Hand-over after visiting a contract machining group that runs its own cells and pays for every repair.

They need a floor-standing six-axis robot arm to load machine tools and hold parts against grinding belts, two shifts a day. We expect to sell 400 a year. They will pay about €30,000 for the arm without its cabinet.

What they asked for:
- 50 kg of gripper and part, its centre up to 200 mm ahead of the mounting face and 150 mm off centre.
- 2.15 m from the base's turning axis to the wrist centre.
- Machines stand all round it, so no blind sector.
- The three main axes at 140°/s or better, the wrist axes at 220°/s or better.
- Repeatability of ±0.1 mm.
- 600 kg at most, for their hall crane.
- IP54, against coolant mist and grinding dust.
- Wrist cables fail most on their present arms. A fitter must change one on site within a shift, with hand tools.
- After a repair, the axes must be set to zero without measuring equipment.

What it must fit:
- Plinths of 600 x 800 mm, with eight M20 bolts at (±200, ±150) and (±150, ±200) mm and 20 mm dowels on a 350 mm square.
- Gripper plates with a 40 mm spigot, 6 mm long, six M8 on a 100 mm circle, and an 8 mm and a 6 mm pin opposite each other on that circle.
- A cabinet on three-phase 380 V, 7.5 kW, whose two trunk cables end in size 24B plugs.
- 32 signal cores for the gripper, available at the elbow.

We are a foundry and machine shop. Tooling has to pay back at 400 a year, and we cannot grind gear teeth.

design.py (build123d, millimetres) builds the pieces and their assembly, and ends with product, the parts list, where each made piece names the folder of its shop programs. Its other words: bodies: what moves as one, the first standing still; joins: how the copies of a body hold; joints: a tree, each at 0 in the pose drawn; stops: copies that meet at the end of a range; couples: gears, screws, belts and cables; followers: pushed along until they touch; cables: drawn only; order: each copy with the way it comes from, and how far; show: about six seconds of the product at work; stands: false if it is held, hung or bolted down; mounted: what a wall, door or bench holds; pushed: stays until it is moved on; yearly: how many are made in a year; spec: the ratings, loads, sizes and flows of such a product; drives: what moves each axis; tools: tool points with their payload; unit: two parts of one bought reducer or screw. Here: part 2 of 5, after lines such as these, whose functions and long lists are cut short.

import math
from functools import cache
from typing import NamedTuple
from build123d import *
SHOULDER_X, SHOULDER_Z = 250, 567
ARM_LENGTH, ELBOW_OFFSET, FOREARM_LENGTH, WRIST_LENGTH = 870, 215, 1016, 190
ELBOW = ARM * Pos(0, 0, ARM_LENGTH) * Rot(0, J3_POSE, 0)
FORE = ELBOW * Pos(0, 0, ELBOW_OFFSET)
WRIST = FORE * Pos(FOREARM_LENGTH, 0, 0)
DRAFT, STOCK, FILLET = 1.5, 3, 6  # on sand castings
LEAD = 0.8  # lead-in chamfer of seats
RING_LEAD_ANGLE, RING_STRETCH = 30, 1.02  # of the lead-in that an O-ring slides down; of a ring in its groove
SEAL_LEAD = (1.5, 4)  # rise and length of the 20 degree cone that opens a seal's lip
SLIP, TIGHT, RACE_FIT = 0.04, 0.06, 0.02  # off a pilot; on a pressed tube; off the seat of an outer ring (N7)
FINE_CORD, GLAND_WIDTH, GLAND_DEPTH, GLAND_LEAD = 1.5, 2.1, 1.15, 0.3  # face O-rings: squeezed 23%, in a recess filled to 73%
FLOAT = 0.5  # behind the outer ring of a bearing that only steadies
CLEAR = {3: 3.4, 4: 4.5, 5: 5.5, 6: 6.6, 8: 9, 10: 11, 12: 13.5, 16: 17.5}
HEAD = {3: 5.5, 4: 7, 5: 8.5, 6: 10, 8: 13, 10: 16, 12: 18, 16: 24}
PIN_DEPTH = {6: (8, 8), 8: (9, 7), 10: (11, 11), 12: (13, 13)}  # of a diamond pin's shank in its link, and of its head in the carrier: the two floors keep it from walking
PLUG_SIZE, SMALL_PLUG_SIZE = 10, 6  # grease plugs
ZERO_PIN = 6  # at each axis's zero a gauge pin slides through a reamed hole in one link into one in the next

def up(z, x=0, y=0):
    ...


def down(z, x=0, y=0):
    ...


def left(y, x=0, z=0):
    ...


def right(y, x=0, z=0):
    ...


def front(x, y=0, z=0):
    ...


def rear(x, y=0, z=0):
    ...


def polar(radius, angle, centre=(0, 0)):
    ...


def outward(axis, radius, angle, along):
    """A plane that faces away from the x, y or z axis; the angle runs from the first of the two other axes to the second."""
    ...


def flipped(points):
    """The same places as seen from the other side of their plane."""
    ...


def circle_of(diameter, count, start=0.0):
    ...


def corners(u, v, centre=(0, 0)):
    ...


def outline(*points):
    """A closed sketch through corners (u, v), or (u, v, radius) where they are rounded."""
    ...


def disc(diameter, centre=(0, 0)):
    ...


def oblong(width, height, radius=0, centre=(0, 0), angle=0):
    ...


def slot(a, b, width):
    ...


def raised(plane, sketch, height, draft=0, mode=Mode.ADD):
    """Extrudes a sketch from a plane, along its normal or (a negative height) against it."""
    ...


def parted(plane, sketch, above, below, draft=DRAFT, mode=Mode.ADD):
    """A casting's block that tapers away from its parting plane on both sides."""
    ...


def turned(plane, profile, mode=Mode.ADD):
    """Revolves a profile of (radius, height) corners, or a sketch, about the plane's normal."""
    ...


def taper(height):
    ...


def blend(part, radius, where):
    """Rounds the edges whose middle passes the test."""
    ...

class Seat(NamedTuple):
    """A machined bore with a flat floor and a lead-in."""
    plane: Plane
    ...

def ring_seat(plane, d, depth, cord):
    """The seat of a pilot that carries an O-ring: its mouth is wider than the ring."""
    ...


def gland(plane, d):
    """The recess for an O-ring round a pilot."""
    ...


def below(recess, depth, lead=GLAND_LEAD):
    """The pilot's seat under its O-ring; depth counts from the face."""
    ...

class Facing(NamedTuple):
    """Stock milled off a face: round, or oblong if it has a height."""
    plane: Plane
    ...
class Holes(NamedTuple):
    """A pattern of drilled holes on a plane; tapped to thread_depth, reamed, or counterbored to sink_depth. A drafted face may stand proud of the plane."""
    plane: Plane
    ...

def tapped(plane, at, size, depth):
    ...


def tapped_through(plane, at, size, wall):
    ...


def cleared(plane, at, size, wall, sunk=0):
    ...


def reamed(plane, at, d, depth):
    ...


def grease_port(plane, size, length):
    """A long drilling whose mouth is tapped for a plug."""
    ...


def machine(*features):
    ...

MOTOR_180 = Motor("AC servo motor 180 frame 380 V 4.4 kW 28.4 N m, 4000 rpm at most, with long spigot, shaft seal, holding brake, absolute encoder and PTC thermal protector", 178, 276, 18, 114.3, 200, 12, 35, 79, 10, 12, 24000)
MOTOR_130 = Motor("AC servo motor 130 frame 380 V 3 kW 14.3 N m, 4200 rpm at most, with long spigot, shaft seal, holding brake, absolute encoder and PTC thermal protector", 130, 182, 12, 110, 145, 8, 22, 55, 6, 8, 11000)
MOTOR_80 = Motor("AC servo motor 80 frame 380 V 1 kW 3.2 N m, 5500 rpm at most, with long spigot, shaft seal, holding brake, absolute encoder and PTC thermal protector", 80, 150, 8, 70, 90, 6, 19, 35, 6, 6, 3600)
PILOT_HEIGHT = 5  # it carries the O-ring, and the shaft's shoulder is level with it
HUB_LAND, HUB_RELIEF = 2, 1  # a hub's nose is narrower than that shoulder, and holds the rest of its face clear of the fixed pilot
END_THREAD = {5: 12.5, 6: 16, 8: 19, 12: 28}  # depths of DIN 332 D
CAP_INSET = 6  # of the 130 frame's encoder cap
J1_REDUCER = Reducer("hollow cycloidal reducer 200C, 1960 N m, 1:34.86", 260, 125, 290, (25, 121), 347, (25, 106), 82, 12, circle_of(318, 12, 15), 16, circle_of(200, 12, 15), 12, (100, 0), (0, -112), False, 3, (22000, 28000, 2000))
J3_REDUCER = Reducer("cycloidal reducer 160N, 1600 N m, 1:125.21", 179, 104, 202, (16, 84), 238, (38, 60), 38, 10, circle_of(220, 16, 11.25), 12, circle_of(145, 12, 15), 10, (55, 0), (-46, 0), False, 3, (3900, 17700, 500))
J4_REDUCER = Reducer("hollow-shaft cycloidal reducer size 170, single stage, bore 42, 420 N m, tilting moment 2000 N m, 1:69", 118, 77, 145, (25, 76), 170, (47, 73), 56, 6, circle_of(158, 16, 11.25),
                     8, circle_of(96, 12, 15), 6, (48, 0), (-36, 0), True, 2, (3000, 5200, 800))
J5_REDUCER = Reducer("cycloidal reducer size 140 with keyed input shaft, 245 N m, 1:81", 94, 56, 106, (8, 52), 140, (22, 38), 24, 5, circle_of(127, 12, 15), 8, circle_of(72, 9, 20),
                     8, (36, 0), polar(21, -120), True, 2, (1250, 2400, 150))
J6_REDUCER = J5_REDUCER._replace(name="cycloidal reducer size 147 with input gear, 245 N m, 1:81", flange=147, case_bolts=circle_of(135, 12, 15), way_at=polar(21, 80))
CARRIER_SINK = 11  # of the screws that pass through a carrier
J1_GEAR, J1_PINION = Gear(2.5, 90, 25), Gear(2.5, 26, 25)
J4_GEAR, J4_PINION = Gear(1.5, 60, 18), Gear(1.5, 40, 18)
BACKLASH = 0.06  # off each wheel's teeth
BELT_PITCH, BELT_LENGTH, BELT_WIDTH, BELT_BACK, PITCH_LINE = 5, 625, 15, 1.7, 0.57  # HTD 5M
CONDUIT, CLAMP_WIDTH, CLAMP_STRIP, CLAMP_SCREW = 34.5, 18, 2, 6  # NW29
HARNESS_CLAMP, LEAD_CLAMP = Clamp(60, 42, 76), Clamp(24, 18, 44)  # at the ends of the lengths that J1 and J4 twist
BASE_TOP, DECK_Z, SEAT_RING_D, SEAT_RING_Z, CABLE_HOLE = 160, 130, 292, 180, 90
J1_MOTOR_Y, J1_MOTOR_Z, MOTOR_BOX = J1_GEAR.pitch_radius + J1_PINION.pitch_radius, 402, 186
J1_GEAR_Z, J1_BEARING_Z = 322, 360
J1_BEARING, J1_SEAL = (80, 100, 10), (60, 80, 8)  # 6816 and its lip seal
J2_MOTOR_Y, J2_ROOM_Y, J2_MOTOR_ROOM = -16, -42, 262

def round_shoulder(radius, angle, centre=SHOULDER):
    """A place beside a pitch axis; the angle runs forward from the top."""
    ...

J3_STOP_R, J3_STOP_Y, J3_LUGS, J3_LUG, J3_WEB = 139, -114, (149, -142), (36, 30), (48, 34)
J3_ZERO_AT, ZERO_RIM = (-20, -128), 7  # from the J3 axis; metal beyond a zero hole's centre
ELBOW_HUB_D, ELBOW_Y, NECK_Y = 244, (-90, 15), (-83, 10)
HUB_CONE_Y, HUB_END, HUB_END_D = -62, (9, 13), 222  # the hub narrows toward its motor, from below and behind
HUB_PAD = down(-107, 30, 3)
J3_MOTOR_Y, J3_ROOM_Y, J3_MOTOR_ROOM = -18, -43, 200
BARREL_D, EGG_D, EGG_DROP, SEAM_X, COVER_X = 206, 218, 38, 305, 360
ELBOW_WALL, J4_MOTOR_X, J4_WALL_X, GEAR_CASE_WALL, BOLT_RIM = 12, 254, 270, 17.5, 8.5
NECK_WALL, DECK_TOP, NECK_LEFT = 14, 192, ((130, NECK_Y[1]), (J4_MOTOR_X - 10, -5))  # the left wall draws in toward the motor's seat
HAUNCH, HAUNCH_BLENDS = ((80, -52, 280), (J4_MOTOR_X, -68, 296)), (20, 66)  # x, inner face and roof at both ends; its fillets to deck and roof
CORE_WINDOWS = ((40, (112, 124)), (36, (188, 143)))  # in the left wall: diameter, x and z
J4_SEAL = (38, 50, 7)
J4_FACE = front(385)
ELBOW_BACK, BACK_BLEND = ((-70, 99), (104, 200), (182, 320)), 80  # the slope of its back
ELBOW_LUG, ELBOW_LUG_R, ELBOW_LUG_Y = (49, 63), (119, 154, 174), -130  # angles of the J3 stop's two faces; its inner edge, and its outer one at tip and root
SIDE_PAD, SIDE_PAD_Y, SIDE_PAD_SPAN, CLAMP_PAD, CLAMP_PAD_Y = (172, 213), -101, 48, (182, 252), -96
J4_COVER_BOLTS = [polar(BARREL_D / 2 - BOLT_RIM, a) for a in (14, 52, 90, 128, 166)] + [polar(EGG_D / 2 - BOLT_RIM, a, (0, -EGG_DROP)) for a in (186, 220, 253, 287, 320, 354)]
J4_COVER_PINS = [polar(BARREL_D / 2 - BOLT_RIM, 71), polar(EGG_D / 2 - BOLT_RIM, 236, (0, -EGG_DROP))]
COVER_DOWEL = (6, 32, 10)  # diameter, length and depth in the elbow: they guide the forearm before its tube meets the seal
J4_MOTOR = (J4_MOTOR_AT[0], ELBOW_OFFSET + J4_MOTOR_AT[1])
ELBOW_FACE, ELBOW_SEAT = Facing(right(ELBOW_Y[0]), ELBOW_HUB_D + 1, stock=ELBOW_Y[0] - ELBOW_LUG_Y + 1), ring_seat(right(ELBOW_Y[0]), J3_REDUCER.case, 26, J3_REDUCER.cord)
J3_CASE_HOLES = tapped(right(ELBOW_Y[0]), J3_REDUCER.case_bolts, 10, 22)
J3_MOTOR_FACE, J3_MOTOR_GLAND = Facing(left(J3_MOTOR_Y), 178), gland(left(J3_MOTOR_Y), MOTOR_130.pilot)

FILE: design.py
J3_MOTOR_SEAT = below(J3_MOTOR_GLAND, J3_MOTOR_Y - J3_ROOM_Y + 1)
J3_MOTOR_HOLES = tapped(left(J3_MOTOR_Y), MOTOR_130.bolts, 8, 15)
SEAM_FACE = Facing(front(SEAM_X, 0, ELBOW_OFFSET - 22), 230, 262, 8)
J4_SEAL_FACE, J4_SEAL_SEAT = Facing(front(J4_WALL_X, 0, ELBOW_OFFSET), 70), Seat(front(J4_WALL_X, 0, ELBOW_OFFSET), J4_SEAL[1], J4_SEAL[2])
J4_MOTOR_SEAT, J4_MOTOR_FACE = Seat(front(J4_WALL_X + 2, *J4_MOTOR), MOTOR_80.pilot, J4_WALL_X - J4_MOTOR_X + 6, 0), Facing(rear(J4_MOTOR_X, *J4_MOTOR), 112, stock=5)
J4_MOTOR_GLAND = gland(J4_MOTOR_FACE.plane, MOTOR_80.pilot)
J4_MOTOR_HOLES = tapped(rear(J4_MOTOR_X, *J4_MOTOR), [(u, v) for u, v in MOTOR_80.bolts if u > 0], 6, 10)
# The two beside the neck are tapped through from the gear room, and their screws are set with sealant
J4_NECK_HOLES = tapped_through(front(J4_WALL_X + 1, *J4_MOTOR), [(u, v) for u, v in MOTOR_80.bolts if u < 0], 6, J4_WALL_X + 1 - J4_MOTOR_X)
J4_COVER_HOLES = tapped(front(SEAM_X, 0, ELBOW_OFFSET), J4_COVER_BOLTS, 6, 15)
J4_COVER_DOWELS = reamed(front(SEAM_X, 0, ELBOW_OFFSET), J4_COVER_PINS, COVER_DOWEL[0], COVER_DOWEL[2] + 2)
ELBOW_PAD_FACES = [Facing(right(SIDE_PAD_Y, *SIDE_PAD), 96, 34), Facing(right(CLAMP_PAD_Y, *CLAMP_PAD), 66, 34)]
SIDE_PAD_HOLES = tapped(right(SIDE_PAD_Y, *SIDE_PAD), [(-SIDE_PAD_SPAN / 2, 0), (SIDE_PAD_SPAN / 2, 0)], 8, 10)
CLAMP_PAD_HOLES = tapped(right(CLAMP_PAD_Y, *CLAMP_PAD), [(-13, 0), (13, 0)], 6, 12)
ELBOW_BRACKET_HOLES = tapped(left(ELBOW_Y[1] + 1), flipped([(10, 128), (42, 134)]), 6, 12)
TOP_PADS_X, TOP_PAD_Z = (236, 288), ELBOW_OFFSET + BARREL_D / 2 + 3
TOP_PAD_HOLES = tapped(up(TOP_PAD_Z), [(x, y) for x in TOP_PADS_X for y in (-18, 18)], 6, 8)
DECK_PAD = up(ELBOW_OFFSET - LEAD_CLAMP.bore / 2, 132, -22)  # carries the clamp of the wrist's leads
DECK_PAD_HOLES = tapped(DECK_PAD, LEAD_CLAMP.feet, CLAMP_SCREW, 9)
J3_INLET = tapped_through(left(J3_MOTOR_Y), [(78, 0)], PLUG_SIZE, J3_MOTOR_Y - J3_ROOM_Y)
ELBOW_ZERO_HOLE = reamed(left(-64), flipped([J3_ZERO_AT]), ZERO_PIN, 23)


def egg(top=BARREL_D, bottom=EGG_D, drop=EGG_DROP):
    """The J4 gear case's outline: two circles, one below the other, and their tangents."""
    lean = math.degrees(math.asin((bottom - top) / 2 / drop))
    a, b = polar(top / 2, lean), polar(bottom / 2, lean, (0, -drop))
    with BuildSketch() as sketch:
        with BuildLine():
            ThreePointArc(a, (0, top / 2), (-a[0], a[1]))
            Line((-a[0], a[1]), (-b[0], b[1]))
            ThreePointArc((-b[0], b[1]), (0, -drop - bottom / 2), b)
            Line(b, a)
        make_face()
    return sketch.sketch


def gear_room_outline(grow=0.0):
    """The mouth of the J4 gear room"""
    return egg(BARREL_D - 2 * (GEAR_CASE_WALL - grow), EGG_D - 2 * (GEAR_CASE_WALL - grow))


def barrel(inset, last):
    """Round at the back, swelling into the gear case toward the seam."""
    rows = ((80, -28, 2), (118, -26, 2.5), (156, -22, 4), (194, -16, 9), (232, -9, 23), (270, -2, 36), (SEAM_X + STOCK, 0, EGG_DROP))  # x, change of the upper circle, drop of the lower one
    with BuildPart() as part:
        loft([front(x, 0, ELBOW_OFFSET).location * egg(BARREL_D + grow - 2 * inset, BARREL_D + grow - 2 * inset + (EGG_D - BARREL_D) * drop / EGG_DROP, drop) for x, grow, drop in rows])
        split(bisect_by=rear(last))
    return part.part


def neck_section(throat, inset=0.0):
    """The neck between hub and barrel; throat is the hollow curve of its front."""
    back, top = [polar(inset, -60, p) for p in ELBOW_BACK[:2]], ELBOW_OFFSET + 10
    with BuildSketch() as sketch:
        with BuildLine():
            Spline(*[polar(inset, 140, p) for p in throat])
            Polyline(polar(inset, 140, throat[-1]), (throat[-1][0] - inset, top), (back[1][0] + 20, top), back[1], back[0], polar(inset, 140, throat[0]))
        make_face()
    return sketch.sketch


NECK_BLEND = 25
NECK_SIDE = ((96, -52), (122, 10), (160, 84), (200, 142), (236, 176))
NECK_FLANK = ((100, -55), (124, 8), (160, 66), (212, 100), (276, 118))
NECK_MIDDLE = ((97, -51), (126, 6), (160, 56), (216, 80), (290, 84))


def neck_box(inset):
    """All that lies under the neck's deck and to the right of its left wall, behind the J4 gear case."""
    (x0, y0), (x1, y1) = NECK_LEFT
    end = J4_MOTOR_X + (10 if not inset else -2)
    with BuildPart() as part:
        raised(up(-20), outline((-80, -120), (end, -120), (end, y1 - inset), (x1, y1 - inset), (x0, y0 - inset), (-80, y0 - inset)), DECK_TOP + 20 - inset)
    return part.part


def haunch_section(y, roof):
    toe = y + HAUNCH_BLENDS[0] + 2
    return outline((-120, DECK_TOP - 5), (toe, DECK_TOP - 5), (toe, DECK_TOP), (y, DECK_TOP, HAUNCH_BLENDS[0]), (y, roof, HAUNCH_BLENDS[1]), (120, roof), (120, TOP_PAD_Z), (-120, TOP_PAD_Z))


@cache
def elbow_outside():
    with BuildPart() as hub:
        loft([right(HUB_CONE_Y).location * disc(ELBOW_HUB_D), right(ELBOW_Y[1]).location * disc(HUB_END_D, HUB_END)])
        blend(hub, 3, lambda p: p.Y > ELBOW_Y[1] - 0.1)
        raised(right(HUB_CONE_Y), disc(ELBOW_HUB_D), HUB_CONE_Y + STOCK - ELBOW_Y[0], DRAFT)
    with BuildPart() as neck:
        loft([right(y).location * neck_section(throat) for y, throat in ((NECK_Y[0], NECK_SIDE), (-45, NECK_FLANK), (0, NECK_MIDDLE))])
        raised(right(0), neck_section(NECK_MIDDLE), -NECK_Y[1])
    with BuildPart() as part:
        add(barrel(0, SEAM_X + STOCK))
        raised(right(120), outline(ELBOW_BACK[0], (*ELBOW_BACK[1], BACK_BLEND), ELBOW_BACK[2], (-70, 320)), 240, mode=Mode.SUBTRACT)
        add(neck.part)
        fillet([e for e in part.edges(Select.NEW) if (e @ 0.5).X > ELBOW_HUB_D / 2 and (e @ 0.5).Z < ELBOW_OFFSET - 30 and (e @ 0.5).Y < NECK_Y[1] - 1], NECK_BLEND)
        add(hub.part)
        inner, tip, root = ELBOW_LUG_R
        loft([right(y).location * outline(*[(*round_shoulder(r, a, (0, 0)), 3) for r, a in ((near, ELBOW_LUG[0]), (far, ELBOW_LUG[0]), (far, ELBOW_LUG[1]), (near, ELBOW_LUG[1]))])
              for y, near, far in ((NECK_Y[0] + 3, inner - 2, root), (ELBOW_LUG_Y, inner, tip))])
        raised(front(J4_MOTOR_X - STOCK, *J4_MOTOR), disc(22, MOTOR_80.bolts[3]), 30)  # boss round the J4 motor's outer thread
        raised(right(-78), slot(*[(SIDE_PAD[0] + way * SIDE_PAD_SPAN / 2, SIDE_PAD[1]) for way in (-1, 1)], 28), -78 - SIDE_PAD_Y + STOCK, DRAFT)
        raised(right(-68), slot(*[(CLAMP_PAD[0] + way * 13, CLAMP_PAD[1]) for way in (-1, 1)], 26), -68 - CLAMP_PAD_Y + STOCK, DRAFT)
        raised(right(0), slot((10, 128), (42, 134), 20), -ELBOW_Y[1] - 1, DRAFT)
        for x in TOP_PADS_X:
            raised(up(TOP_PAD_Z), slot((x, -18), (x, 18), 22), -17)
        raised(down(J3_ZERO_AT[1] - ZERO_RIM, J3_ZERO_AT[0], -74), oblong(22, 20, 3), -22)  # zero pad
        raised(HUB_PAD, oblong(22, 16, 3), -16)
    return part.part


@cache
def elbow_rooms():
    """The hub's hollows, the J4 gear room, and the room behind its wall"""
    with BuildPart() as hub:
        seat = J3_REDUCER.case / 2 - STOCK
        turned(left(0), [(0, -100), (seat, -100), (seat, ELBOW_Y[0] + 23), (93, ELBOW_Y[0] + 23), (93, J3_ROOM_Y, 5), (52, J3_ROOM_Y), (52, J3_MOTOR_Y + STOCK), (0, J3_MOTOR_Y + STOCK)])
        with BuildPart(mode=Mode.PRIVATE) as collar:
            loft([right(J3_MOTOR_Y - 2).location * disc(J3_MOTOR_ROOM), right(ELBOW_Y[1] + 1).location * disc(J3_MOTOR_ROOM, HUB_END)])
            blend(collar, 4, lambda p: p.Y < J3_MOTOR_Y)
            turned(left(J3_MOTOR_Y), [(52, -3), (89.5, -3), (87, STOCK), (52, STOCK)], Mode.SUBTRACT)
        add(collar.part)
    with BuildPart() as gears:
        raised(front(J4_WALL_X + 1, 0, ELBOW_OFFSET), gear_room_outline(), 45)
        raised(front(J4_MOTOR_X - 6, *J4_MOTOR), disc(MOTOR_80.pilot - 2 * STOCK), 30)
        raised(front(J4_MOTOR_X - 6, 0, ELBOW_OFFSET), disc(J4_SEAL[1] - 2 * STOCK), 30)
    with BuildPart() as neck:
        loft([right(y).location * neck_section(throat, NECK_WALL + 1) for y, throat in ((NECK_Y[0] + NECK_WALL, NECK_SIDE), (-38, NECK_FLANK), (NECK_Y[1] - ELBOW_WALL, NECK_MIDDLE))])
        add(neck_box(ELBOW_WALL), mode=Mode.INTERSECT)
        raised(right(20), disc(ELBOW_HUB_D + 16), 120, mode=Mode.SUBTRACT)
        raised(right(20), outline((-80, -80), (-80, 240), (8, 240), (8, -80)), 120, mode=Mode.SUBTRACT)
        raised(right(20), outline((-80, -80), (-80, 240), (62, 240), (62, -80)), 32, mode=Mode.SUBTRACT)
        raised(right(NECK_Y[0] + 24), disc(76, round_shoulder(J3_STOP_R, sum(ELBOW_LUG) / 2, (0, 0))), 24, mode=Mode.SUBTRACT)  # backs the stop lug
        for d, at in CORE_WINDOWS:
            raised(right(NECK_Y[1] + 5), disc(d, at), 45)
    with BuildPart() as back:
        add(barrel(ELBOW_WALL, J4_MOTOR_X - 2))
        raised(rear(J4_MOTOR_X - 2), oblong(112, 96, 8, (J4_MOTOR[0] + 8, -J4_MOTOR[1])), 190)
        raised(up(72), outline((110, NECK_Y[1]), (236, NECK_Y[1], 45), (236, 110), (110, 110)), 58)
        add(neck_box(0), mode=Mode.SUBTRACT)
        loft([front(x).location * haunch_section(y, roof) for x, y, roof in HAUNCH], mode=Mode.SUBTRACT)
        raised(DECK_PAD, oblong(CLAMP_WIDTH + 4, LEAD_CLAMP.span + 14, 4), DECK_TOP - DECK_PAD.origin.Z - 1, mode=Mode.SUBTRACT)
    return hub.part, gears.part, neck.part, back.part


def make_elbow_housing():
    with BuildPart() as part:
        add(elbow_outside())
        for room in elbow_rooms():
            add(room, mode=Mode.SUBTRACT)
        machine(ELBOW_FACE, ELBOW_SEAT, J3_MOTOR_FACE, J3_MOTOR_GLAND, J3_MOTOR_SEAT, SEAM_FACE, J4_SEAL_FACE, J4_SEAL_SEAT, J4_MOTOR_SEAT, J4_MOTOR_FACE, J4_MOTOR_GLAND, *ELBOW_PAD_FACES)
        machine(J3_CASE_HOLES, J3_MOTOR_HOLES, J4_MOTOR_HOLES, J4_NECK_HOLES, J4_COVER_HOLES, J4_COVER_DOWELS, SIDE_PAD_HOLES, CLAMP_PAD_HOLES, ELBOW_BRACKET_HOLES, TOP_PAD_HOLES, DECK_PAD_HOLES, J3_INLET, ELBOW_ZERO_HOLE)
    return part.part


J4_FLANGE_X = J4_FACE.origin.X - J4_REDUCER.flange_span[0]
GEAR_COVER_FACES = [Facing(rear(SEAM_X, 0, -22), 230, 262), Facing(front(COVER_X, 0, -22), 230, 262)]
GEAR_COVER_SEATS = [Seat(rear(SEAM_X), J4_REDUCER.flange + 1, J4_FLANGE_X - SEAM_X), ring_seat(rear(J4_FLANGE_X), J4_REDUCER.case, COVER_X - J4_FLANGE_X + 1, J4_REDUCER.cord)]
GEAR_COVER_BOLTS = cleared(front(COVER_X), J4_COVER_BOLTS, 6, COVER_X - SEAM_X, 8)
GEAR_COVER_PINS = reamed(rear(SEAM_X), flipped(J4_COVER_PINS), COVER_DOWEL[0] + 0.03, COVER_DOWEL[1] - COVER_DOWEL[2] + 2)
J4_CASE_HOLES = tapped(rear(J4_FLANGE_X), J4_REDUCER.case_bolts, J4_REDUCER.case_screw, 16)
J4_INLET = tapped_through(front(COVER_X), [(0, -106)], PLUG_SIZE, 12)
J4_ZERO_Y = 89
COVER_ZERO_HOLE = reamed(front(COVER_X), [(J4_ZERO_Y, 0)], ZERO_PIN, 14)
SEAM_RING, SEAM_GROOVE = 3, 2  # the O-ring's middle from the gear room, and its groove's width


@cache
def gear_cover_outside():
    with BuildPart() as part:
        raised(front(SEAM_X - STOCK), egg(BARREL_D + 1, EGG_D + 1), COVER_X - SEAM_X + 2 * STOCK, DRAFT)
    return part.part


@cache
def gear_cover_room():
    """The hollows for the reducer and for the grease below it"""
    mouth = front(SEAM_X - STOCK - 2)
    with BuildSketch() as pocket:
        add(gear_room_outline())
        Circle(J4_REDUCER.flange / 2 + 9, mode=Mode.SUBTRACT)
        add(oblong(300, 140, 0, (0, -106)), mode=Mode.INTERSECT)
        fillet(pocket.vertices(), 2)
    with BuildPart() as part:
        raised(mouth, pocket.sketch, COVER_X - 12 - mouth.origin.X)
        raised(mouth, disc(J4_REDUCER.flange - 4), J4_FLANGE_X - STOCK - mouth.origin.X, DRAFT)
        raised(mouth, disc(J4_REDUCER.case - 3), 72, DRAFT)
    return part.part


def make_gear_cover():
    with BuildSketch() as groove:
        add(gear_room_outline(SEAM_RING + SEAM_GROOVE / 2))
        add(gear_room_outline(SEAM_RING - SEAM_GROOVE / 2), mode=Mode.SUBTRACT)
    with BuildPart() as part:
        add(gear_cover_outside())
        add(gear_cover_room(), mode=Mode.SUBTRACT)
        raised(front(SEAM_X), groove.sketch, GLAND_DEPTH, mode=Mode.SUBTRACT)
        machine(*GEAR_COVER_FACES, *GEAR_COVER_SEATS, GEAR_COVER_BOLTS, GEAR_COVER_PINS, J4_CASE_HOLES, J4_INLET, COVER_ZERO_HOLE)
    return part.part


# ================================================================ forearm and its covers
ROOT_X, ROOT_D, TUBE_D, TUBE_WALL, TUBE_BLEND = (362, 398), 158, (142, 138), 7, 20
FORK_X, FORK_HALF, FORK_TIP_R, FORK_Y, RIM = 672, 66, 80, (-135, 125), 9
GAP_X, GAP_Y, J5_BOSS_Y = FOREARM_LENGTH - 146, (-108, 79), 56
J5_AXIS = (FOREARM_LENGTH, 0)
J5_FACE = right(48, *J5_AXIS)
J5_FLANGE_Y, J5_PLATE_Y, J5_PLATE_T, BELT_Y = J5_FACE.origin.Y + J5_REDUCER.flange_span[0], 100, 6, 124  # the last is the belt's middle
J5_MOTOR_X = FOREARM_LENGTH - 232.4  # for the 625 mm belt
J5_BEARING, J5_BEARING_Y = (60, 85, 13), -114  # 6912
COVER_DEPTH, COVER_WALL, COVER_EDGE, COVER_SLOPE, DISH = 30, 4, 14, 44, (116, 76, 4)
COVER_BOLTS = [(x, way * (FORK_HALF - RIM / 2)) for x in (742, 835, 928) for way in (1, -1)] + [polar(FORK_TIP_R - RIM / 2, a, J5_AXIS) for a in (50, -50)] + [(FORK_X + RIM / 2, 0)]
J4_TUBE_X, J4_TUBE_D, ROOT_WALL_X = (252, 405), (39, 33), 413
SPLASH_WALL_X, LEADS_HOLE = (654, 664), 40  # shuts the fork off from the open J4 tube
# A shouldered pin, screwed into the right cheek, runs in the wrist's groove
J5_STOP_R, J5_STOP_Y, J5_STOP_THREAD, J5_STOP_BOSS = 63, -132, 20, 32
J5_STOP_NOSE, J5_STOP_REACH, J5_STOP_HEAD = 16, 10, (26, 5)
J5_ZERO_R = 86

ROOT_FACE, ROOT_SEAT = Facing(rear(ROOT_X[0]), ROOT_D + 10, stock=8), ring_seat(rear(ROOT_X[0]), J4_REDUCER.carrier, J4_FACE.origin.X - ROOT_X[0], J4_REDUCER.cord)
ROOT_TUBE_SEAT = Seat(rear(J4_FACE.origin.X), J4_SEAL[0], ROOT_WALL_X - J4_FACE.origin.X + 2)
ROOT_HOLES = tapped(rear(J4_FACE.origin.X), J4_REDUCER.output_bolts, 8, 18)
J4_DOWEL = reamed(rear(J4_FACE.origin.X), [J4_REDUCER.dowel_at], J4_REDUCER.dowel, PIN_DEPTH[J4_REDUCER.dowel][0])
J4_OUTLET_X = 392  # J4's used grease leaves in front of the carrier, on the right
J4_WAY = Holes(rear(J4_FACE.origin.X), flipped([J4_REDUCER.way_at]), J4_REDUCER.way, J4_OUTLET_X - J4_FACE.origin.X)
J4_OUTLET = grease_port(outward("x", ROOT_D / 2, J4_REDUCER.way_angle, J4_OUTLET_X), SMALL_PLUG_SIZE, ROOT_D / 2 - math.hypot(*J4_REDUCER.way_at) + 1)
FORE_ZERO_HOLES = [reamed(front(382), [(J4_ZERO_Y, 0)], ZERO_PIN, 19), reamed(right(-132, *J5_AXIS), [(0, -J5_ZERO_R)], ZERO_PIN, 21)]
FORE_DRAIN = Holes(down(-TUBE_D[0] / 2, SPLASH_WALL_X[0] - 14), [(0, 0)], 5, 16)
J5_STOP_FACE = Facing(right(J5_STOP_Y, FOREARM_LENGTH - J5_STOP_R), J5_STOP_BOSS + 2)
J5_STOP_HOLE = tapped_through(J5_STOP_FACE.plane, [(0, 0)], J5_STOP_THREAD, GAP_Y[0] - J5_STOP_Y)
FORK_FACES = [Facing(right(FORK_Y[0], 884), 450, 180, 8), Facing(left(FORK_Y[1], 884), 450, 180, 8)]
J5_FLANGE_SEAT, J5_GLAND = Seat(left(FORK_Y[1], *J5_AXIS), J5_REDUCER.flange + 2, FORK_Y[1] - J5_FLANGE_Y, 0), gland(left(J5_FLANGE_Y, *J5_AXIS), J5_REDUCER.case)
J5_SEAT = below(J5_GLAND, 18, LEAD)
J5_CASE_HOLES = tapped_through(left(J5_FLANGE_Y, *J5_AXIS), J5_REDUCER.case_bolts, 5, J5_FLANGE_Y - J5_BOSS_Y)
J5_BEARING_FACE, J5_BEARING_SEAT = Facing(right(J5_BEARING_Y - J5_BEARING[2], *J5_AXIS), 104, stock=9), Seat(right(J5_BEARING_Y - J5_BEARING[2], *J5_AXIS), J5_BEARING[1] - RACE_FIT, J5_BEARING[2] + FLOAT)
J5_PLATE_FACE = Facing(left(J5_PLATE_Y, J5_MOTOR_X), 142, 104, radius=20)
J5_PLATE_HOLES = tapped_through(left(J5_PLATE_Y, J5_MOTOR_X), corners(57, 32), 6, 12)
FORK_HOLES = [tapped(face(y), COVER_BOLTS, 4, 10) for face, y in zip((right, left), FORK_Y)]
LEAD_BAR, LEAD_BAR_T = right(LEAD_CLAMP.bore / 2, 702), 10  # across the fork's hollow
FORE_CLIP_HOLES = tapped_through(LEAD_BAR, LEAD_CLAMP.feet, CLAMP_SCREW, LEAD_BAR_T)
LOOP_CLIP, CLIP_D, CLIP_WIDTH, CLIP_FOOT = right(FORK_Y[0], 880, -44), 17, 12, 16  # holds the fixed end of the J6 leads' loop
LOOP_POST = Facing(Plane(LOOP_CLIP.location * Pos(0, CLIP_FOOT)), 16)
LOOP_CLIP_HOLE = tapped(LOOP_POST.plane, [(0, 0)], 5, 12)
FORE_PADS_X, FORE_PAD_Z = (740, 828), 76
FORE_PAD_HOLES = tapped(up(FORE_PAD_Z), [(x, y) for x in FORE_PADS_X for y in (-22, 22)], 6, 7)


def fork_outline(inset=0.0):
    """A cheek seen from the side: round at the back, straight, and swelling round the J5 axis."""
    half, tip = FORK_HALF - inset, FORK_TIP_R - inset
    with BuildSketch() as sketch:
        add(slot((FORK_X + FORK_HALF, 0), J5_AXIS, 2 * half))
        add(disc(2 * tip, J5_AXIS))
        fillet([v for v in sketch.vertices() if FOREARM_LENGTH - 60 < v.X < FOREARM_LENGTH], 70 + inset)
    return sketch.sketch

@cache
def forearm_outside():
    with BuildPart() as part:
        raised(right(FORK_Y[1] + STOCK), fork_outline(), FORK_Y[1] - FORK_Y[0] + 2 * STOCK)
        turned(front(0), [(0, ROOT_X[0] - STOCK), (ROOT_D / 2, ROOT_X[0] - STOCK), (ROOT_D / 2 - 1, ROOT_X[1], 3), (TUBE_D[0] / 2, ROOT_X[1] + 4, 4), (TUBE_D[1] / 2, GAP_X + 30), (0, GAP_X + 30)])
        fillet([e for e in part.edges(Select.NEW) if (e @ 0.5).X < GAP_X], TUBE_BLEND)
        gap = outline((GAP_X, GAP_Y[0], 24), (GAP_X, GAP_Y[1], 24), (1120, GAP_Y[1]), (1120, GAP_Y[0]))
        parted(up(0), gap, 90, 90, -DRAFT, Mode.SUBTRACT)
        fillet(part.edges(Select.NEW), FILLET)
        with BuildPart(mode=Mode.PRIVATE) as boss:
            raised(left(J5_BOSS_Y, *J5_AXIS), disc(2 * FORK_TIP_R), 36)
            parted(up(0), outline((900, J5_BOSS_Y), (1120, J5_BOSS_Y), (1120, 100), (900, 100)), 90, 90, mode=Mode.INTERSECT)
        add(boss.part)
        for x in FORE_PADS_X:
            raised(up(FORK_HALF - 4), slot((x, -22), (x, 22), 22), FORE_PAD_Z - FORK_HALF + 4, DRAFT)
        parted(up(0), oblong(16, 26, 3, (373, J4_ZERO_Y + ZERO_RIM - 13)), 8, 8)  # zero pads
        raised(down(-J5_ZERO_R - ZERO_RIM, FOREARM_LENGTH, -122), oblong(20, 16, 3), -18, -DRAFT)
    return part.part


@cache
def forearm_room():
    """The tube's bore, the J5 motor's room, and the belt and cable rooms under the covers"""
    inner, seat, floor, hole = TUBE_D[1] / 2 - TUBE_WALL, ROOT_SEAT.d / 2 - STOCK, J4_FACE.origin.X - STOCK, ROOT_TUBE_SEAT.d / 2 - STOCK
    with BuildPart() as part:
        turned(front(0), [(0, 350), (seat, 350), (seat - 1, floor), (hole, floor), (hole, ROOT_WALL_X - 1), (inner + 1, ROOT_WALL_X + 1, 8), (inner - 1, FORK_X + 60), (0, FORK_X + 60)])
        with BuildSketch(mode=Mode.PRIVATE) as box:
            add(fork_outline(RIM))
            add(oblong(2 * (GAP_X - RIM - FORK_X), 200, 0, (FORK_X, 0)), mode=Mode.INTERSECT)
        raised(right(J5_PLATE_Y - 12), box.sketch, J5_PLATE_Y - 12 - FORK_Y[0] + 10)
        raised(right(GAP_Y[0] - 10), fork_outline(RIM), 30)
        raised(left(J5_PLATE_Y + 2), fork_outline(RIM + 1), 32)
        raised(left(J5_PLATE_Y - 13, J5_MOTOR_X), oblong(94, 88, 8), 20)
        turned(left(0, *J5_AXIS), [(0, 50), (50, 50), (50, J5_FLANGE_Y + STOCK), (68, J5_FLANGE_Y + STOCK), (68, 110), (0, 110)])
        raised(right(GAP_Y[0] - 5, *J5_AXIS), disc(102), J5_BEARING[2] + STOCK + 1, mode=Mode.SUBTRACT)
        raised(right(GAP_Y[0] - 5, *J5_AXIS), slot((-J5_STOP_R, 0), (-50, 0), J5_STOP_BOSS), GAP_Y[0] - 5 - J5_STOP_Y + STOCK, mode=Mode.SUBTRACT)
        raised(LOOP_POST.plane.offset(STOCK), disc(LOOP_POST.width - 2), -25, mode=Mode.SUBTRACT)
        raised(right(GAP_Y[0] + 5, *J5_AXIS), disc(79), 35)
        with BuildSketch(front(SPLASH_WALL_X[0])):
            Circle(TUBE_D[0] / 2)
            Circle(LEADS_HOLE / 2, mode=Mode.SUBTRACT)
        extrude(amount=SPLASH_WALL_X[1] - SPLASH_WALL_X[0], mode=Mode.SUBTRACT)
        raised(LEAD_BAR, oblong(CLAMP_WIDTH, 2 * FORK_HALF), -LEAD_BAR_T, mode=Mode.SUBTRACT)
    return part.part


def make_forearm():
    with BuildPart() as part:
        add(forearm_outside())
        add(forearm_room(), mode=Mode.SUBTRACT)
        machine(ROOT_FACE, ROOT_SEAT, ROOT_TUBE_SEAT, *FORK_FACES, J5_FLANGE_SEAT, J5_GLAND, J5_SEAT, J5_BEARING_FACE, J5_BEARING_SEAT, J5_PLATE_FACE, J5_STOP_FACE, LOOP_POST)
        machine(ROOT_HOLES, J4_DOWEL, J5_CASE_HOLES, J5_PLATE_HOLES, *FORK_HOLES, FORE_CLIP_HOLES, FORE_PAD_HOLES, J4_WAY, J4_OUTLET, *FORE_ZERO_HOLES, FORE_DRAIN, J5_STOP_HOLE, LOOP_CLIP_HOLE)
    return part.part


COVER_FACE = Facing(down(0, 884), 450, 180)
COVER_HOLES = Holes(up(COVER_DEPTH), COVER_BOLTS, CLEAR[4], COVER_DEPTH + 1, sink=11, sink_depth=COVER_DEPTH - 7)


@cache
def side_cover_outside():
    """It lies on z = 0, with x as in the forearm."""
    with BuildPart() as part:
        raised(up(-STOCK), fork_outline(), COVER_DEPTH + STOCK, 2)
        fillet(part.faces().sort_by(Axis.Z)[-1].edges(), COVER_EDGE)
        raised(right(100), outline((FORK_X - 1, 11), (FORK_X + COVER_SLOPE + 2, COVER_DEPTH + 1), (FORK_X - 1, COVER_DEPTH + 1)), 200, mode=Mode.SUBTRACT)
        turned(up(COVER_DEPTH, *J5_AXIS), [(0, -DISH[2]), (DISH[1] / 2, -DISH[2]), (DISH[1] / 2 + 3, -2), (DISH[0] / 2 - 6, 0), (DISH[0] / 2 - 6, 1), (0, 1)], Mode.SUBTRACT)
    return part.part


@cache
def side_cover_room():
    with BuildPart() as part:
        raised(up(-STOCK - 2), fork_outline(RIM + 3), COVER_DEPTH + STOCK + 2 - COVER_WALL, DRAFT)
        fillet(part.faces().sort_by(Axis.Z)[-1].edges(), 3)
        raised(right(100), outline((FORK_X, 2), (FORK_X + COVER_SLOPE + 14, COVER_DEPTH), (FORK_X, COVER_DEPTH)), 200, mode=Mode.SUBTRACT)
        turned(up(COVER_DEPTH - COVER_WALL, *J5_AXIS), [(0, -DISH[2]), (DISH[1] / 2, -DISH[2]), (DISH[0] / 2 + 4, 1), (0, 1)], Mode.SUBTRACT)
    return part.part


def make_side_cover():
    with BuildPart() as part:
        add(side_cover_outside())
        add(side_cover_room(), mode=Mode.SUBTRACT)
        machine(COVER_FACE, COVER_HOLES)
    return part.part


# ================================================================ wrist body
WRIST_D, WRIST_Y, NOSE_D, NOSE_END, WRIST_REAR, TAIL_Y, TAIL_HALF = 156, (-104, 54), 148, 116, -100, (-72, 46), 58
J6_FACE, J6_MOTOR_X, ADAPTER_D = front(160), 88, (148, 114, 84)
STUB_PILOT, STUB_BORE, STUB_PCD, STUB_WALL = 36, 26, 48, 20

WRIST_FACES = [Facing(left(WRIST_Y[1]), 2 * FORK_TIP_R + 6, stock=26), Facing(right(WRIST_Y[0]), WRIST_D + 8, stock=6)]
WRIST_SEAT = Seat(left(WRIST_Y[1]), J5_REDUCER.carrier, WRIST_Y[1] - J5_FACE.origin.Y)
WRIST_HOLES = tapped(left(J5_FACE.origin.Y), J5_REDUCER.output_bolts, 8, 18)
J5_DOWEL = reamed(left(J5_FACE.origin.Y), [J5_REDUCER.dowel_at], J5_REDUCER.dowel, PIN_DEPTH[J5_REDUCER.dowel][0])
J5_RING, J5_OUTLET_Y, J6_INLET_X = 86, 40.5, 105  # bore of the O-ring in the seat's floor; where the grease ports lie
J5_WAY = Holes(left(J5_FACE.origin.Y), flipped([J5_REDUCER.way_at]), J5_REDUCER.way, J5_FACE.origin.Y - J5_OUTLET_Y)
WRIST_PLUGS = [grease_port(outward("y", WRIST_D / 2, J5_REDUCER.way_angle, J5_OUTLET_Y), SMALL_PLUG_SIZE, WRIST_D / 2 - math.hypot(*J5_REDUCER.way_at) + 1),
               grease_port(right(-NOSE_D / 2, J6_INLET_X), SMALL_PLUG_SIZE, (NOSE_D - ADAPTER_D[1]) / 2 + 1)]  # J5's outlet and J6's inlet
# J6 is zeroed by a gauge on the flange's recess and large pin hole, whose pin enters the top of the nose.
WRIST_ZERO_HOLES = [reamed(right(WRIST_Y[0] + 1), [(0, -J5_ZERO_R)], ZERO_PIN, 13), reamed(up(NOSE_D / 2, 100), [(0, 0)], ZERO_PIN, 11)]
J5_GROOVE, J5_GROOVE_ANGLE = (J5_STOP_NOSE + 1, J5_STOP_REACH + 1), 127.5  # its ends stop J5 at 128 degrees
STUB_SEAT = Seat(right(WRIST_Y[0]), STUB_PILOT, STUB_WALL + 2)
STUB_HOLES = tapped_through(right(WRIST_Y[0]), circle_of(STUB_PCD, 6), 5, STUB_WALL)
NOSE_FACE, NOSE_GLAND = Facing(front(NOSE_END), NOSE_D + 8, stock=6), gland(front(NOSE_END), ADAPTER_D[1])
NOSE_SEAT = below(NOSE_GLAND, 21, LEAD)
NOSE_HOLES = tapped(front(NOSE_END), J6_REDUCER.case_bolts, 5, 16)
TAIL_MIDDLE, TAIL_SIZE = sum(TAIL_Y) / 2, (TAIL_Y[1] - TAIL_Y[0], 2 * TAIL_HALF)
TAIL_FACE = Facing(rear(WRIST_REAR, TAIL_MIDDLE), 140, 140, 6)
TAIL_HOLES = tapped(rear(WRIST_REAR, TAIL_MIDDLE), corners(51, 34) + [(0, 51), (0, -51)], 4, 10)


def stop_groove(width):
    with BuildSketch() as sketch:
        with BuildLine() as path:
            CenterArc((0, 0), J5_STOP_R, 180 - J5_GROOVE_ANGLE, 2 * J5_GROOVE_ANGLE)
        SlotArc(path.edge(), width)
    return sketch.sketch


@cache
def wrist_outside():
    with BuildPart() as part:
        raised(right(WRIST_Y[1] + STOCK), disc(WRIST_D), WRIST_Y[1] - WRIST_Y[0] + 2 * STOCK)
        raised(front(0), disc(NOSE_D), NOSE_END + STOCK)
        fillet(part.edges(Select.NEW), 10)
        raised(left(WRIST_Y[1] + STOCK), disc(2 * FORK_TIP_R + 2), 30, mode=Mode.SUBTRACT)
        side = taper(TAIL_HALF)
        raised(front(WRIST_REAR - STOCK), outline((TAIL_Y[0] - side, 0), (TAIL_Y[0], -TAIL_HALF, 14), (TAIL_Y[1], -TAIL_HALF, 14), (TAIL_Y[1] + side, 0), (TAIL_Y[1], TAIL_HALF, 14), (TAIL_Y[0], TAIL_HALF, 14)), 80)
        raised(down(-J5_ZERO_R - ZERO_RIM, 0, WRIST_Y[0] + 11), oblong(20, 18, 3), -20, -DRAFT)  # zero pad
    return part.part


@cache
def wrist_room():
    """The J6 motor's room, and the cable way from the stub"""
    with BuildPart() as part:
        raised(front(WRIST_REAR - 10), outline(*[(u, v, 12) for u, v in ((-59, -45), (33, -45), (33, 45), (-59, 45))]), 130)
        raised(right(33), disc(WRIST_D - 20), 33 - WRIST_Y[0] - STUB_WALL)
        raised(front(0), outline(*[(u, v, 6) for u, v in ((-36, -36), (33, -36), (33, 36), (-36, 36))]), 90)
        turned(front(0), [(0, 80), (46, 80), (46, NOSE_END - 18), (54, NOSE_END - 18), (54, NOSE_END + 10), (0, NOSE_END + 10)])
        raised(right(-80), disc(STUB_PILOT - 2 * STOCK), 35)
    return part.part


def make_wrist_body():
    with BuildPart() as part:
        add(wrist_outside())
        add(wrist_room(), mode=Mode.SUBTRACT)
        machine(*WRIST_FACES, WRIST_SEAT, STUB_SEAT, NOSE_FACE, NOSE_GLAND, NOSE_SEAT, TAIL_FACE, WRIST_HOLES, J5_DOWEL, STUB_HOLES, NOSE_HOLES, TAIL_HOLES, J5_WAY, *WRIST_PLUGS, *WRIST_ZERO_HOLES)
        raised(right(WRIST_Y[0]), stop_groove(J5_GROOVE[0]), -J5_GROOVE[1], mode=Mode.SUBTRACT)
        raised(left(J5_FACE.origin.Y), disc(J5_RING + FINE_CORD + SEAM_GROOVE) - disc(J5_RING + FINE_CORD - SEAM_GROOVE), -GLAND_DEPTH, mode=Mode.SUBTRACT)
    return part.part


# ================================================================ bought motors, plugs and reducers
def plain_holes(plane, at, d, depth):
    with BuildSketch() as sketch, Locations(*at):
        Circle(d / 2)
    extrude(plane.location * sketch.sketch, -depth, mode=Mode.SUBTRACT)


def motor_section(motor, inset=0.0):
    """The square frame, notched at its corners for the flange screws."""
    notch = motor.pcd / 2 / math.sqrt(2) - HEAD[motor.screw] * 0.85
    with BuildSketch() as sketch:
        Rectangle(motor.frame - 2 * inset, motor.frame - 2 * inset)
        for centre in corners(notch + 30, notch + 30):
            add(oblong(60, 60, motor.screw, centre), mode=Mode.SUBTRACT)
    return sketch.sketch


def motor_stations(motor):
    """Where the stator ends and the brake ends, behind the flange."""
    return -round(0.64 * motor.length), -round(0.86 * motor.length)


def motor_sockets(motor):
    """Plane, thread size and height of the power and the encoder socket: on the side of large motors, at the back of small ones."""
    stator_end, brake_end = motor_stations(motor)
    if motor.frame > 100:
        cap, power = motor.frame / 2 - CAP_INSET * (motor is MOTOR_130), (23, 14) if motor is MOTOR_130 else (40, 18)
        return (Plane((motor.frame / 2, 0, stator_end + 42), (0, 0, -1), (1, 0, 0)), *power), (Plane((cap, 0, (brake_end - motor.length) / 2), (0, 0, -1), (1, 0, 0)), 17, 12)
    return (down(-motor.length, 0, 11), 15, 9), (down(-motor.length, 0, -11), 12, 9)


def socket(plane, d, height):
    turned(plane, [(0, -3), (d / 2, -3), (d / 2, height), (d / 2 - 2, height), (d / 2 - 2, 2), (0, 2)])


def socket_pitch(d):
    return 1.5 if d > 30 else 1


def socket_thread(plane, d, height):
    return {"male": True, "d": d, "pitch": socket_pitch(d), "from": list(plane.offset(height).origin), "to": list(plane.origin)}


def make_stator(motor):
    """Frame, flange and winding."""
    end, bore = motor_stations(motor)[0], 0.27 * motor.frame
    with BuildPart() as part:
        raised(down(0), motor_section(motor), -end)
        with BuildSketch():
            Rectangle(motor.frame, motor.frame)
            Circle(motor.pcd / 2 + 1.35 * motor.screw, mode=Mode.INTERSECT)
        extrude(amount=-motor.flange)
        turned(Plane.XY, [(0, 0), ((motor.pilot - SLIP) / 2, 0), ((motor.pilot - SLIP) / 2, PILOT_HEIGHT - 0.5), (motor.pilot / 2 - 0.5, PILOT_HEIGHT), (0, PILOT_HEIGHT)])
        turned(Plane.XY, [(0, PILOT_HEIGHT), (motor.shaft / 2 + 3.03, PILOT_HEIGHT), (motor.shaft / 2 + 3.03, -2 * motor.flange), (bore, -2 * motor.flange), (bore, end + 8), (motor.shaft / 2 + 0.03, end + 8), (motor.shaft / 2 + 0.03, end), (0, end)], Mode.SUBTRACT)
        plain_holes(up(0), motor.bolts, CLEAR[motor.screw], motor.flange)
        if motor.frame > 100:
            socket(*motor_sockets(motor)[0])
    return part.part


def shaft_key(d, width, start, end):
    """A parallel key, DIN 6885, as fitted by the shaft's maker."""
    raised(front(d / 2 - 3), slot((0, start + width / 2), (0, end - width / 2), width), 3 + key_height(width) - 0.3)


def key_height(width):
    return {5: 2.3, 6: 2.8, 10: 3.3}[width]


def end_thread(size, z):
    return tapped(up(z), [(0, 0)], size, END_THREAD[size])


def make_rotor(motor):
    """Shaft, key and magnet drum"""
    stator_end, brake_end = motor_stations(motor)
    r, drum = (motor.shaft - 0.01) / 2, 0.27 * motor.frame - 0.8
    with BuildPart() as part:
        turned(Plane.XY, [(0, motor.shaft_length), (r - 0.6, motor.shaft_length), (r, motor.shaft_length - 0.6), (r, PILOT_HEIGHT), (r + 3, PILOT_HEIGHT), (r + 3, -2 * motor.flange - 0.2), (drum, -2 * motor.flange - 0.2),
                          (drum, stator_end + 8.2), (r, stator_end + 8.2), (r, brake_end + 2), (4, brake_end + 2), (4, brake_end - 8), (0, brake_end - 8)])
        shaft_key(motor.shaft, motor.key, PILOT_HEIGHT + 4, motor.shaft_length - 2)
        machine(end_thread(motor.end_screw, motor.shaft_length))
    return part.part


def make_brake(motor):
    stator_end, brake_end = motor_stations(motor)
    with BuildPart() as part:
        raised(down(stator_end), motor_section(motor, 0.5), stator_end - brake_end)
        raised(down(stator_end), disc(motor.shaft + 1), stator_end - brake_end, mode=Mode.SUBTRACT)
    return part.part


def make_encoder(motor):
    brake_end = motor_stations(motor)[1]
    with BuildPart() as part:
        raised(down(brake_end), motor_section(motor, CAP_INSET * (motor is MOTOR_130)), motor.length + brake_end)
        raised(down(brake_end), disc(9), 10, mode=Mode.SUBTRACT)
        for plane, d, height in motor_sockets(motor)[motor.frame > 100:]:
            socket(plane, d, height)
    return part.part


def plug_exit(d, height, angled):
    """Where the cable leaves a plug, and which way."""
    return ((1.7 * d, 0, height + 0.75 * d), (1, 0, 0)) if angled else ((0, 0, height + 15), (0, 0, 1))


def make_plug(d, height, angled):
    """Keyed circular plug with its coupling nut; z = 0 is the foot of its socket."""
    r, (out, _) = d / 2, plug_exit(d, height, angled)
    with BuildPart() as part:
        turned(Plane.XY, [(r, 1), (r + 2.5, 1), (r + 2.5, height + 2), (r + 0.5, height + 3), (r + 0.5 * angled, out[2]), (0, out[2]), (0, height), (r, height)])
        if angled:
            turned(front(0, 0, out[2]), [(0, -r - 1), (r + 1, -r - 1, 0.6 * r), (r + 1, 1.1 * d), (r - 1.5, out[0]), (0, out[0])])
    return part.part


def ring_groove(d, cord, z):
    turned(Plane.XY, [(d / 2 - 0.78 * cord, z - 0.68 * cord), (d / 2 + 1, z - 0.68 * cord), (d / 2 + 1, z + 0.68 * cord), (d / 2 - 0.78 * cord, z + 0.68 * cord)], Mode.SUBTRACT)


def ring_bore(d, cord):
    """The floor of the groove in a pilot, on which its O-ring is stretched."""
    return d - 1.56 * cord


def stock_ring(bore):
    """The stock size, in steps of 5 from 150 up, that a groove stretches by 1 to 3%."""
    step = 5 if bore > 150 else 2
    return step * round(bore / RING_STRETCH / step)


def main_bearing(unit):
    return (unit.carrier + unit.case) / 4 - 1, unit.case_span[0] + 6, unit.case_span[1] - 12


def output_holes(unit):
    if unit.through_bolts:
        return cleared(down(-unit.length), unit.output_bolts, unit.output_screw, unit.length, CARRIER_SINK)
    return tapped(up(0), unit.output_bolts, unit.output_screw, 2 * unit.output_screw)


def make_case(unit):
    (a, b), (c, d), (collar, e, f) = unit.case_span, unit.flange_span, main_bearing(unit)
    r, bore = (unit.case - SLIP) / 2, unit.carrier / 2 + 0.02
    nose = [(r - 0.6, -a), (r, -a - 0.6), (r, -c)] if c > a else []
    with BuildPart() as part:
        turned(Plane.XY, [(bore, -a), *nose, (unit.flange / 2 - 1, -c), (unit.flange / 2, -c - 1), (unit.flange / 2, -d + 1), (unit.flange / 2 - 1, -d), (r, -d), (r, -b + 0.6), (r - 0.6, -b),
                          (bore, -b), (bore, -f - 0.03), (collar + 0.03, -f - 0.03), (collar + 0.03, -e + 0.03), (bore, -e + 0.03)])
        ring_groove(unit.case, unit.cord, -unit.ring_depth)
        plain_holes(up(-c), unit.case_bolts, CLEAR[unit.case_screw], d - c)
        if unit.case_sink:
            plain_holes(up(-c), unit.case_bolts, HEAD[unit.case_screw] + 0.5, unit.case_sink)
    return part.part


J1_TUBE_D, J1_TUBE_Z, J1_TUBE_SEAT = (62, 54), (BASE_TOP, 385), 40  # so short that the reducer's pilot is in before it meets the seal's lip
J1_INPUT, J4_INPUT = (66, 110, 60, J1_GEAR_Z - BASE_TOP), (42, 66, 13, 91)  # bore, flange, from and to what depth
INPUT_RACE = (12, 20)  # the bearing of a hollow input, from the carrier's back
J1_GEAR_HOLES = tapped(down(-J1_INPUT[3]), circle_of(98, 6), 6, 14)
J4_GEAR_HOLES = tapped(down(-J4_INPUT[3]), circle_of(57, 6), 4, 9)


def make_carrier(unit):
    """Both output flanges with the cranks and discs between them"""
    collar, e, f = main_bearing(unit)
    r = (unit.carrier - SLIP) / 2
    race = [(unit.bore / 2, -unit.length + INPUT_RACE[0] - 0.05), (unit.bore / 2 + 2.05, -unit.length + INPUT_RACE[0] - 0.05), (unit.bore / 2 + 2.05, -unit.length + INPUT_RACE[1] + 0.05), (unit.bore / 2, -unit.length + INPUT_RACE[1] + 0.05)]
    if unit is J1_REDUCER:
        inside = [(unit.bore / 2, -unit.length), *race, (unit.bore / 2, -J1_INPUT[2] + 0.1), (J1_INPUT[0] / 2, -J1_INPUT[2] + 0.1), (J1_INPUT[0] / 2, -J1_TUBE_SEAT), (J1_SEAL[0] / 2, -J1_TUBE_SEAT), (J1_SEAL[0] / 2, 0)]
    elif unit is J4_REDUCER:
        inside = [(unit.bore / 2, -unit.length), *race, (unit.bore / 2, -J4_INPUT[2] + 0.1), (J4_INPUT[0] / 2, -J4_INPUT[2] + 0.1), (J4_INPUT[0] / 2, 0)]
    else:
        inside = [(unit.bore / 2, -unit.length), (unit.bore / 2, -12), (unit.bore / 2 - 3, -12), (unit.bore / 2 - 3, 0)]
    with BuildPart() as part:
        turned(Plane.XY, [(r - 0.6, 0), (r, -0.6), (r, -e), (collar, -e), (collar, -f), (r, -f), (r, -unit.length + 1), (r - 1, -unit.length), *inside])
        if unit not in (J1_REDUCER, J5_REDUCER):
            ring_groove(unit.carrier, unit.carrier_ring[0], -unit.carrier_ring[1])
        plain_holes(up(0), [unit.way_at], unit.way, unit.length)
        machine(output_holes(unit), reamed(up(0), [unit.dowel_at], unit.dowel + 0.03, PIN_DEPTH[unit.dowel][1]))
    return part.part


def keyed_bore(plane, d, key, depth):
    raised(plane, disc(d), -depth, mode=Mode.SUBTRACT)
    raised(plane, oblong(2 * key_height(key) + 2, key + 0.03, 0, (d / 2 - 1, 0)), -depth, mode=Mode.SUBTRACT)


def make_input_gear(unit, motor, gap):
    """The reducer's sun gear on its sleeve, teeth undrawn; gap is from the carrier's face to the motor's flange"""
    r, mouth = (unit.bore - 0.06) / 2, PILOT_HEIGHT - gap
    nose = [(r, mouth + HUB_RELIEF), (motor.land / 2, mouth + HUB_RELIEF), (motor.land / 2, mouth)]
    with BuildPart() as part:
        turned(Plane.XY, [(CLEAR[motor.end_screw] / 2, -INPUT_END), (r - 3.5, -INPUT_END), (r - 3.5, -13), (r, -13), *nose, (CLEAR[motor.end_screw] / 2, mouth)])
        keyed_bore(down(mouth), motor.shaft + 0.02, motor.key, motor.shaft_length - PILOT_HEIGHT + 1)
    return part.part


def make_hollow_input(unit, sizes, holes):
    """The sleeve and sun gear round the cable tube"""
    bore, flange, first, last = sizes
    r, (low, high) = (unit.bore - 0.06) / 2, [z - unit.length for z in INPUT_RACE]
    race = [(r, high), (r + 2, high), (r + 2, low), (r, low)]
    with BuildPart() as part:
        turned(Plane.XY, [(bore / 2, -first), (r, -first), *race, (r, -unit.length - 1), (flange / 2, -unit.length - 1), (flange / 2, -last), (bore / 2 + 3, -last), (bore / 2 + 3, -last - 3), (bore / 2, -last - 3)])
        machine(holes)
    return part.part


INPUT_END = 4
J5_SHAFT, J5_SHAFT_KEY, J5_SEAL, J5_CAP_BEARING = 15, 5, (20, 30, 5), (15, 28, 7)  # 6902
CAP_Y0, CAP_FLANGE, CAP_FLOOR, CAP_SHOULDER, CAP_HUB_D, CAP_END = J5_FACE.origin.Y + J5_REDUCER.flange_span[1], 8, 19, 26.5, 37, 43.5  # the input cap, from its seat
# The outer rings lie between the cap's shoulder and a snap ring, and the pulley's screw clamps the inner ones to the shaft.
CAP_RING_Z, SNAP_RING, SNAP_GROOVE = CAP_SHOULDER + 2 * J5_CAP_BEARING[2], (25, 29, 1.2), 1.3
# The square-ended key bears over all its length in a steel hub: 63 MPa at J5's peak.
J5_SHAFT_END, J5_KEY_LENGTH = 92.5, 10
J5_KEY_SEAT = front(J5_SHAFT / 2 - 3, 0, J5_KEY_LENGTH / 2 - J5_SHAFT_END)


def make_key():
    with BuildPart() as part:
        raised(Plane.XY, oblong(J5_SHAFT_KEY, J5_KEY_LENGTH), J5_SHAFT_KEY)
    return part.part


def make_pulley_shaft():
    """The J5 reducer's keyed input shaft"""
    r, shoulder, track = (J5_REDUCER.bore - 0.06) / 2, -(CAP_Y0 + CAP_SHOULDER - J5_FACE.origin.Y), J5_SEAL[0] / 2
    cone = [(track, shoulder + SEAL_LEAD[1]), (track - SEAL_LEAD[0], shoulder)]
    with BuildPart() as part:
        turned(Plane.XY, [(0, -13), (r, -13), (r, -J5_REDUCER.length), (track, -J5_REDUCER.length), *cone, (J5_SHAFT / 2, shoulder), (J5_SHAFT / 2, 0.5 - J5_SHAFT_END), (J5_SHAFT / 2 - 0.5, -J5_SHAFT_END), (0, -J5_SHAFT_END)])
        raised(J5_KEY_SEAT, slot((0, -J5_KEY_LENGTH), (0, J5_KEY_LENGTH / 2), J5_SHAFT_KEY), J5_SHAFT_KEY, mode=Mode.SUBTRACT)
        machine(J5_SHAFT_HOLE)
    return part.part


J5_SHAFT_HOLE = tapped(down(-J5_SHAFT_END), [(0, 0)], 5, END_THREAD[5])

J1_MOTOR_AT = Plane((0, J1_MOTOR_Y, J1_MOTOR_Z), (-1, 0, 0), (0, 0, -1)).location
J2_MOTOR_AT = Plane((SHOULDER_X, J2_MOTOR_Y, SHOULDER_Z), (0, 0, -1), (0, -1, 0)).location
J3_MOTOR_AT = ELBOW * Plane((0, J3_MOTOR_Y, 0), (0, 0, 1), (0, -1, 0)).location
J4_MOTOR_PLACE = ELBOW * front(J4_MOTOR_X, *J4_MOTOR).location
J5_MOTOR_AT = FORE * left(J5_PLATE_Y, J5_MOTOR_X).location
J6_MOTOR_AT = WRIST * front(J6_MOTOR_X).location


# ================================================================ gears and pulleys
# The spur gears run at 12 and 14 m/s, so they are bought case-hardened with ground flanks, as the sets that go with hollow reducers.
def gear_outline(gear):
    """Involute teeth of 20 degrees, with the hob's round root; one tooth is centred on +x."""
    m, pitch = gear.module, gear.pitch_radius
    base, root, pressure = pitch * math.cos(math.radians(20)), pitch - 1.25 * m, math.radians(20)
    involute = lambda angle: math.tan(angle) - angle
    half = lambda r: math.degrees((math.pi * m / 2 - BACKLASH) / (2 * pitch) + involute(pressure) - involute(math.acos(base / r)))
    start = max(base + 0.02 * m, root + 0.42 * m)
    radii = [start + (gear.tip_radius - start) * t for t in (0, 0.15, 0.5, 1)]
    gap, edges = 180 / gear.teeth, []
    for k in range(gear.teeth):
        middle = 2 * gap * k
        rising, falling, following = ([polar(r, middle + shift + way * half(r)) for r in radii] for shift, way in ((0, -1), (0, 1), (2 * gap, -1)))
        edges += [Edge.make_spline(rising), Edge.make_three_point_arc(rising[-1], polar(gear.tip_radius, middle), falling[-1]), Edge.make_spline(falling[::-1]),
                  Edge.make_three_point_arc(falling[0], polar(root, middle + gap), following[0])]
    return Sketch([Face(Wire(edges))])


J1_GEAR_BOLTS = cleared(up(J1_GEAR.width), J1_GEAR_HOLES.at, 6, J1_GEAR.width)
J4_GEAR_BOLTS = cleared(up(J4_GEAR.width), J4_GEAR_HOLES.at, 4, J4_GEAR.width)
J1_GEAR_SHOULDER, J1_GEAR_TOP = (85, J1_BEARING_Z - J1_GEAR_Z), J1_BEARING_Z - J1_GEAR_Z + J1_BEARING[2]
SPIGOT_DEPTH = 3.5


def gear_bore(sizes, top):
    """The bore of a centre gear, with the recess for its sleeve's spigot."""
    r = sizes[0] / 2
    return [(r + 3.01 + 0.5, 0), (r + 3.01, 0.5), (r + 3.01, SPIGOT_DEPTH), (r, SPIGOT_DEPTH), (r, top)]


def make_j1_gear():
    hub, (shoulder, step) = J1_BEARING[0] / 2 + 0.005, J1_GEAR_SHOULDER
    with BuildPart() as part:
        raised(Plane.XY, gear_outline(J1_GEAR), J1_GEAR.width)
        turned(Plane.XY, [(0, 1), (shoulder / 2, 1), (shoulder / 2, step), (hub, step), (hub, J1_GEAR_TOP - 0.6), (hub - 0.6, J1_GEAR_TOP), (0, J1_GEAR_TOP)])
        turned(Plane.XY, [(0, 0), *gear_bore(J1_INPUT, J1_GEAR_TOP), (0, J1_GEAR_TOP)], Mode.SUBTRACT)
        machine(J1_GEAR_BOLTS)
    return part.part


def make_j4_gear():
    with BuildPart() as part:
        raised(Plane.XY, gear_outline(J4_GEAR), J4_GEAR.width)
        turned(Plane.XY, [(0, 0), *gear_bore(J4_INPUT, J4_GEAR.width), (0, J4_GEAR.width)], Mode.SUBTRACT)
        machine(J4_GEAR_BOLTS)
    return part.part


J1_PINION_HUB, J4_PINION_HUB, PULLEY_HUB = 54, 34, 32


def shaft_bore(d, key, first, last):
    """A through bore with lead-ins and a keyway, for a motor's or reducer's shaft."""
    r = d / 2 + 0.005
    turned(Plane.XY, [(0, first), (r + 0.4, first), (r, first + 0.4), (r, last - 0.4), (r + 0.4, last), (0, last)], Mode.SUBTRACT)
    raised(up(first), oblong(key_height(key) + 4, key + 0.03, 0, (d / 2 + key_height(key) / 2 - 2, 0)), last - first, mode=Mode.SUBTRACT)


def make_pinion(gear, motor, hub):
    """It stands on the motor's shoulder and is 1 longer than the shaft, so that the end screw clamps it."""
    top = motor.shaft_length + 1
    with BuildPart() as part:
        raised(up(top), gear_outline(gear), -gear.width)
        raised(up(PILOT_HEIGHT + HUB_RELIEF), disc(hub), top - gear.width - PILOT_HEIGHT - HUB_RELIEF)
        raised(up(PILOT_HEIGHT), disc(motor.land), HUB_RELIEF)
        shaft_bore(motor.shaft, motor.key, PILOT_HEIGHT, top)
    return part.part


def make_j1_pinion():
    return make_pinion(J1_PINION, MOTOR_180, J1_PINION_HUB)


def make_j4_pinion():
    return make_pinion(J4_PINION, MOTOR_80, J4_PINION_HUB)


def pulley_radius(teeth):
    return teeth * BELT_PITCH / (2 * math.pi) - PITCH_LINE
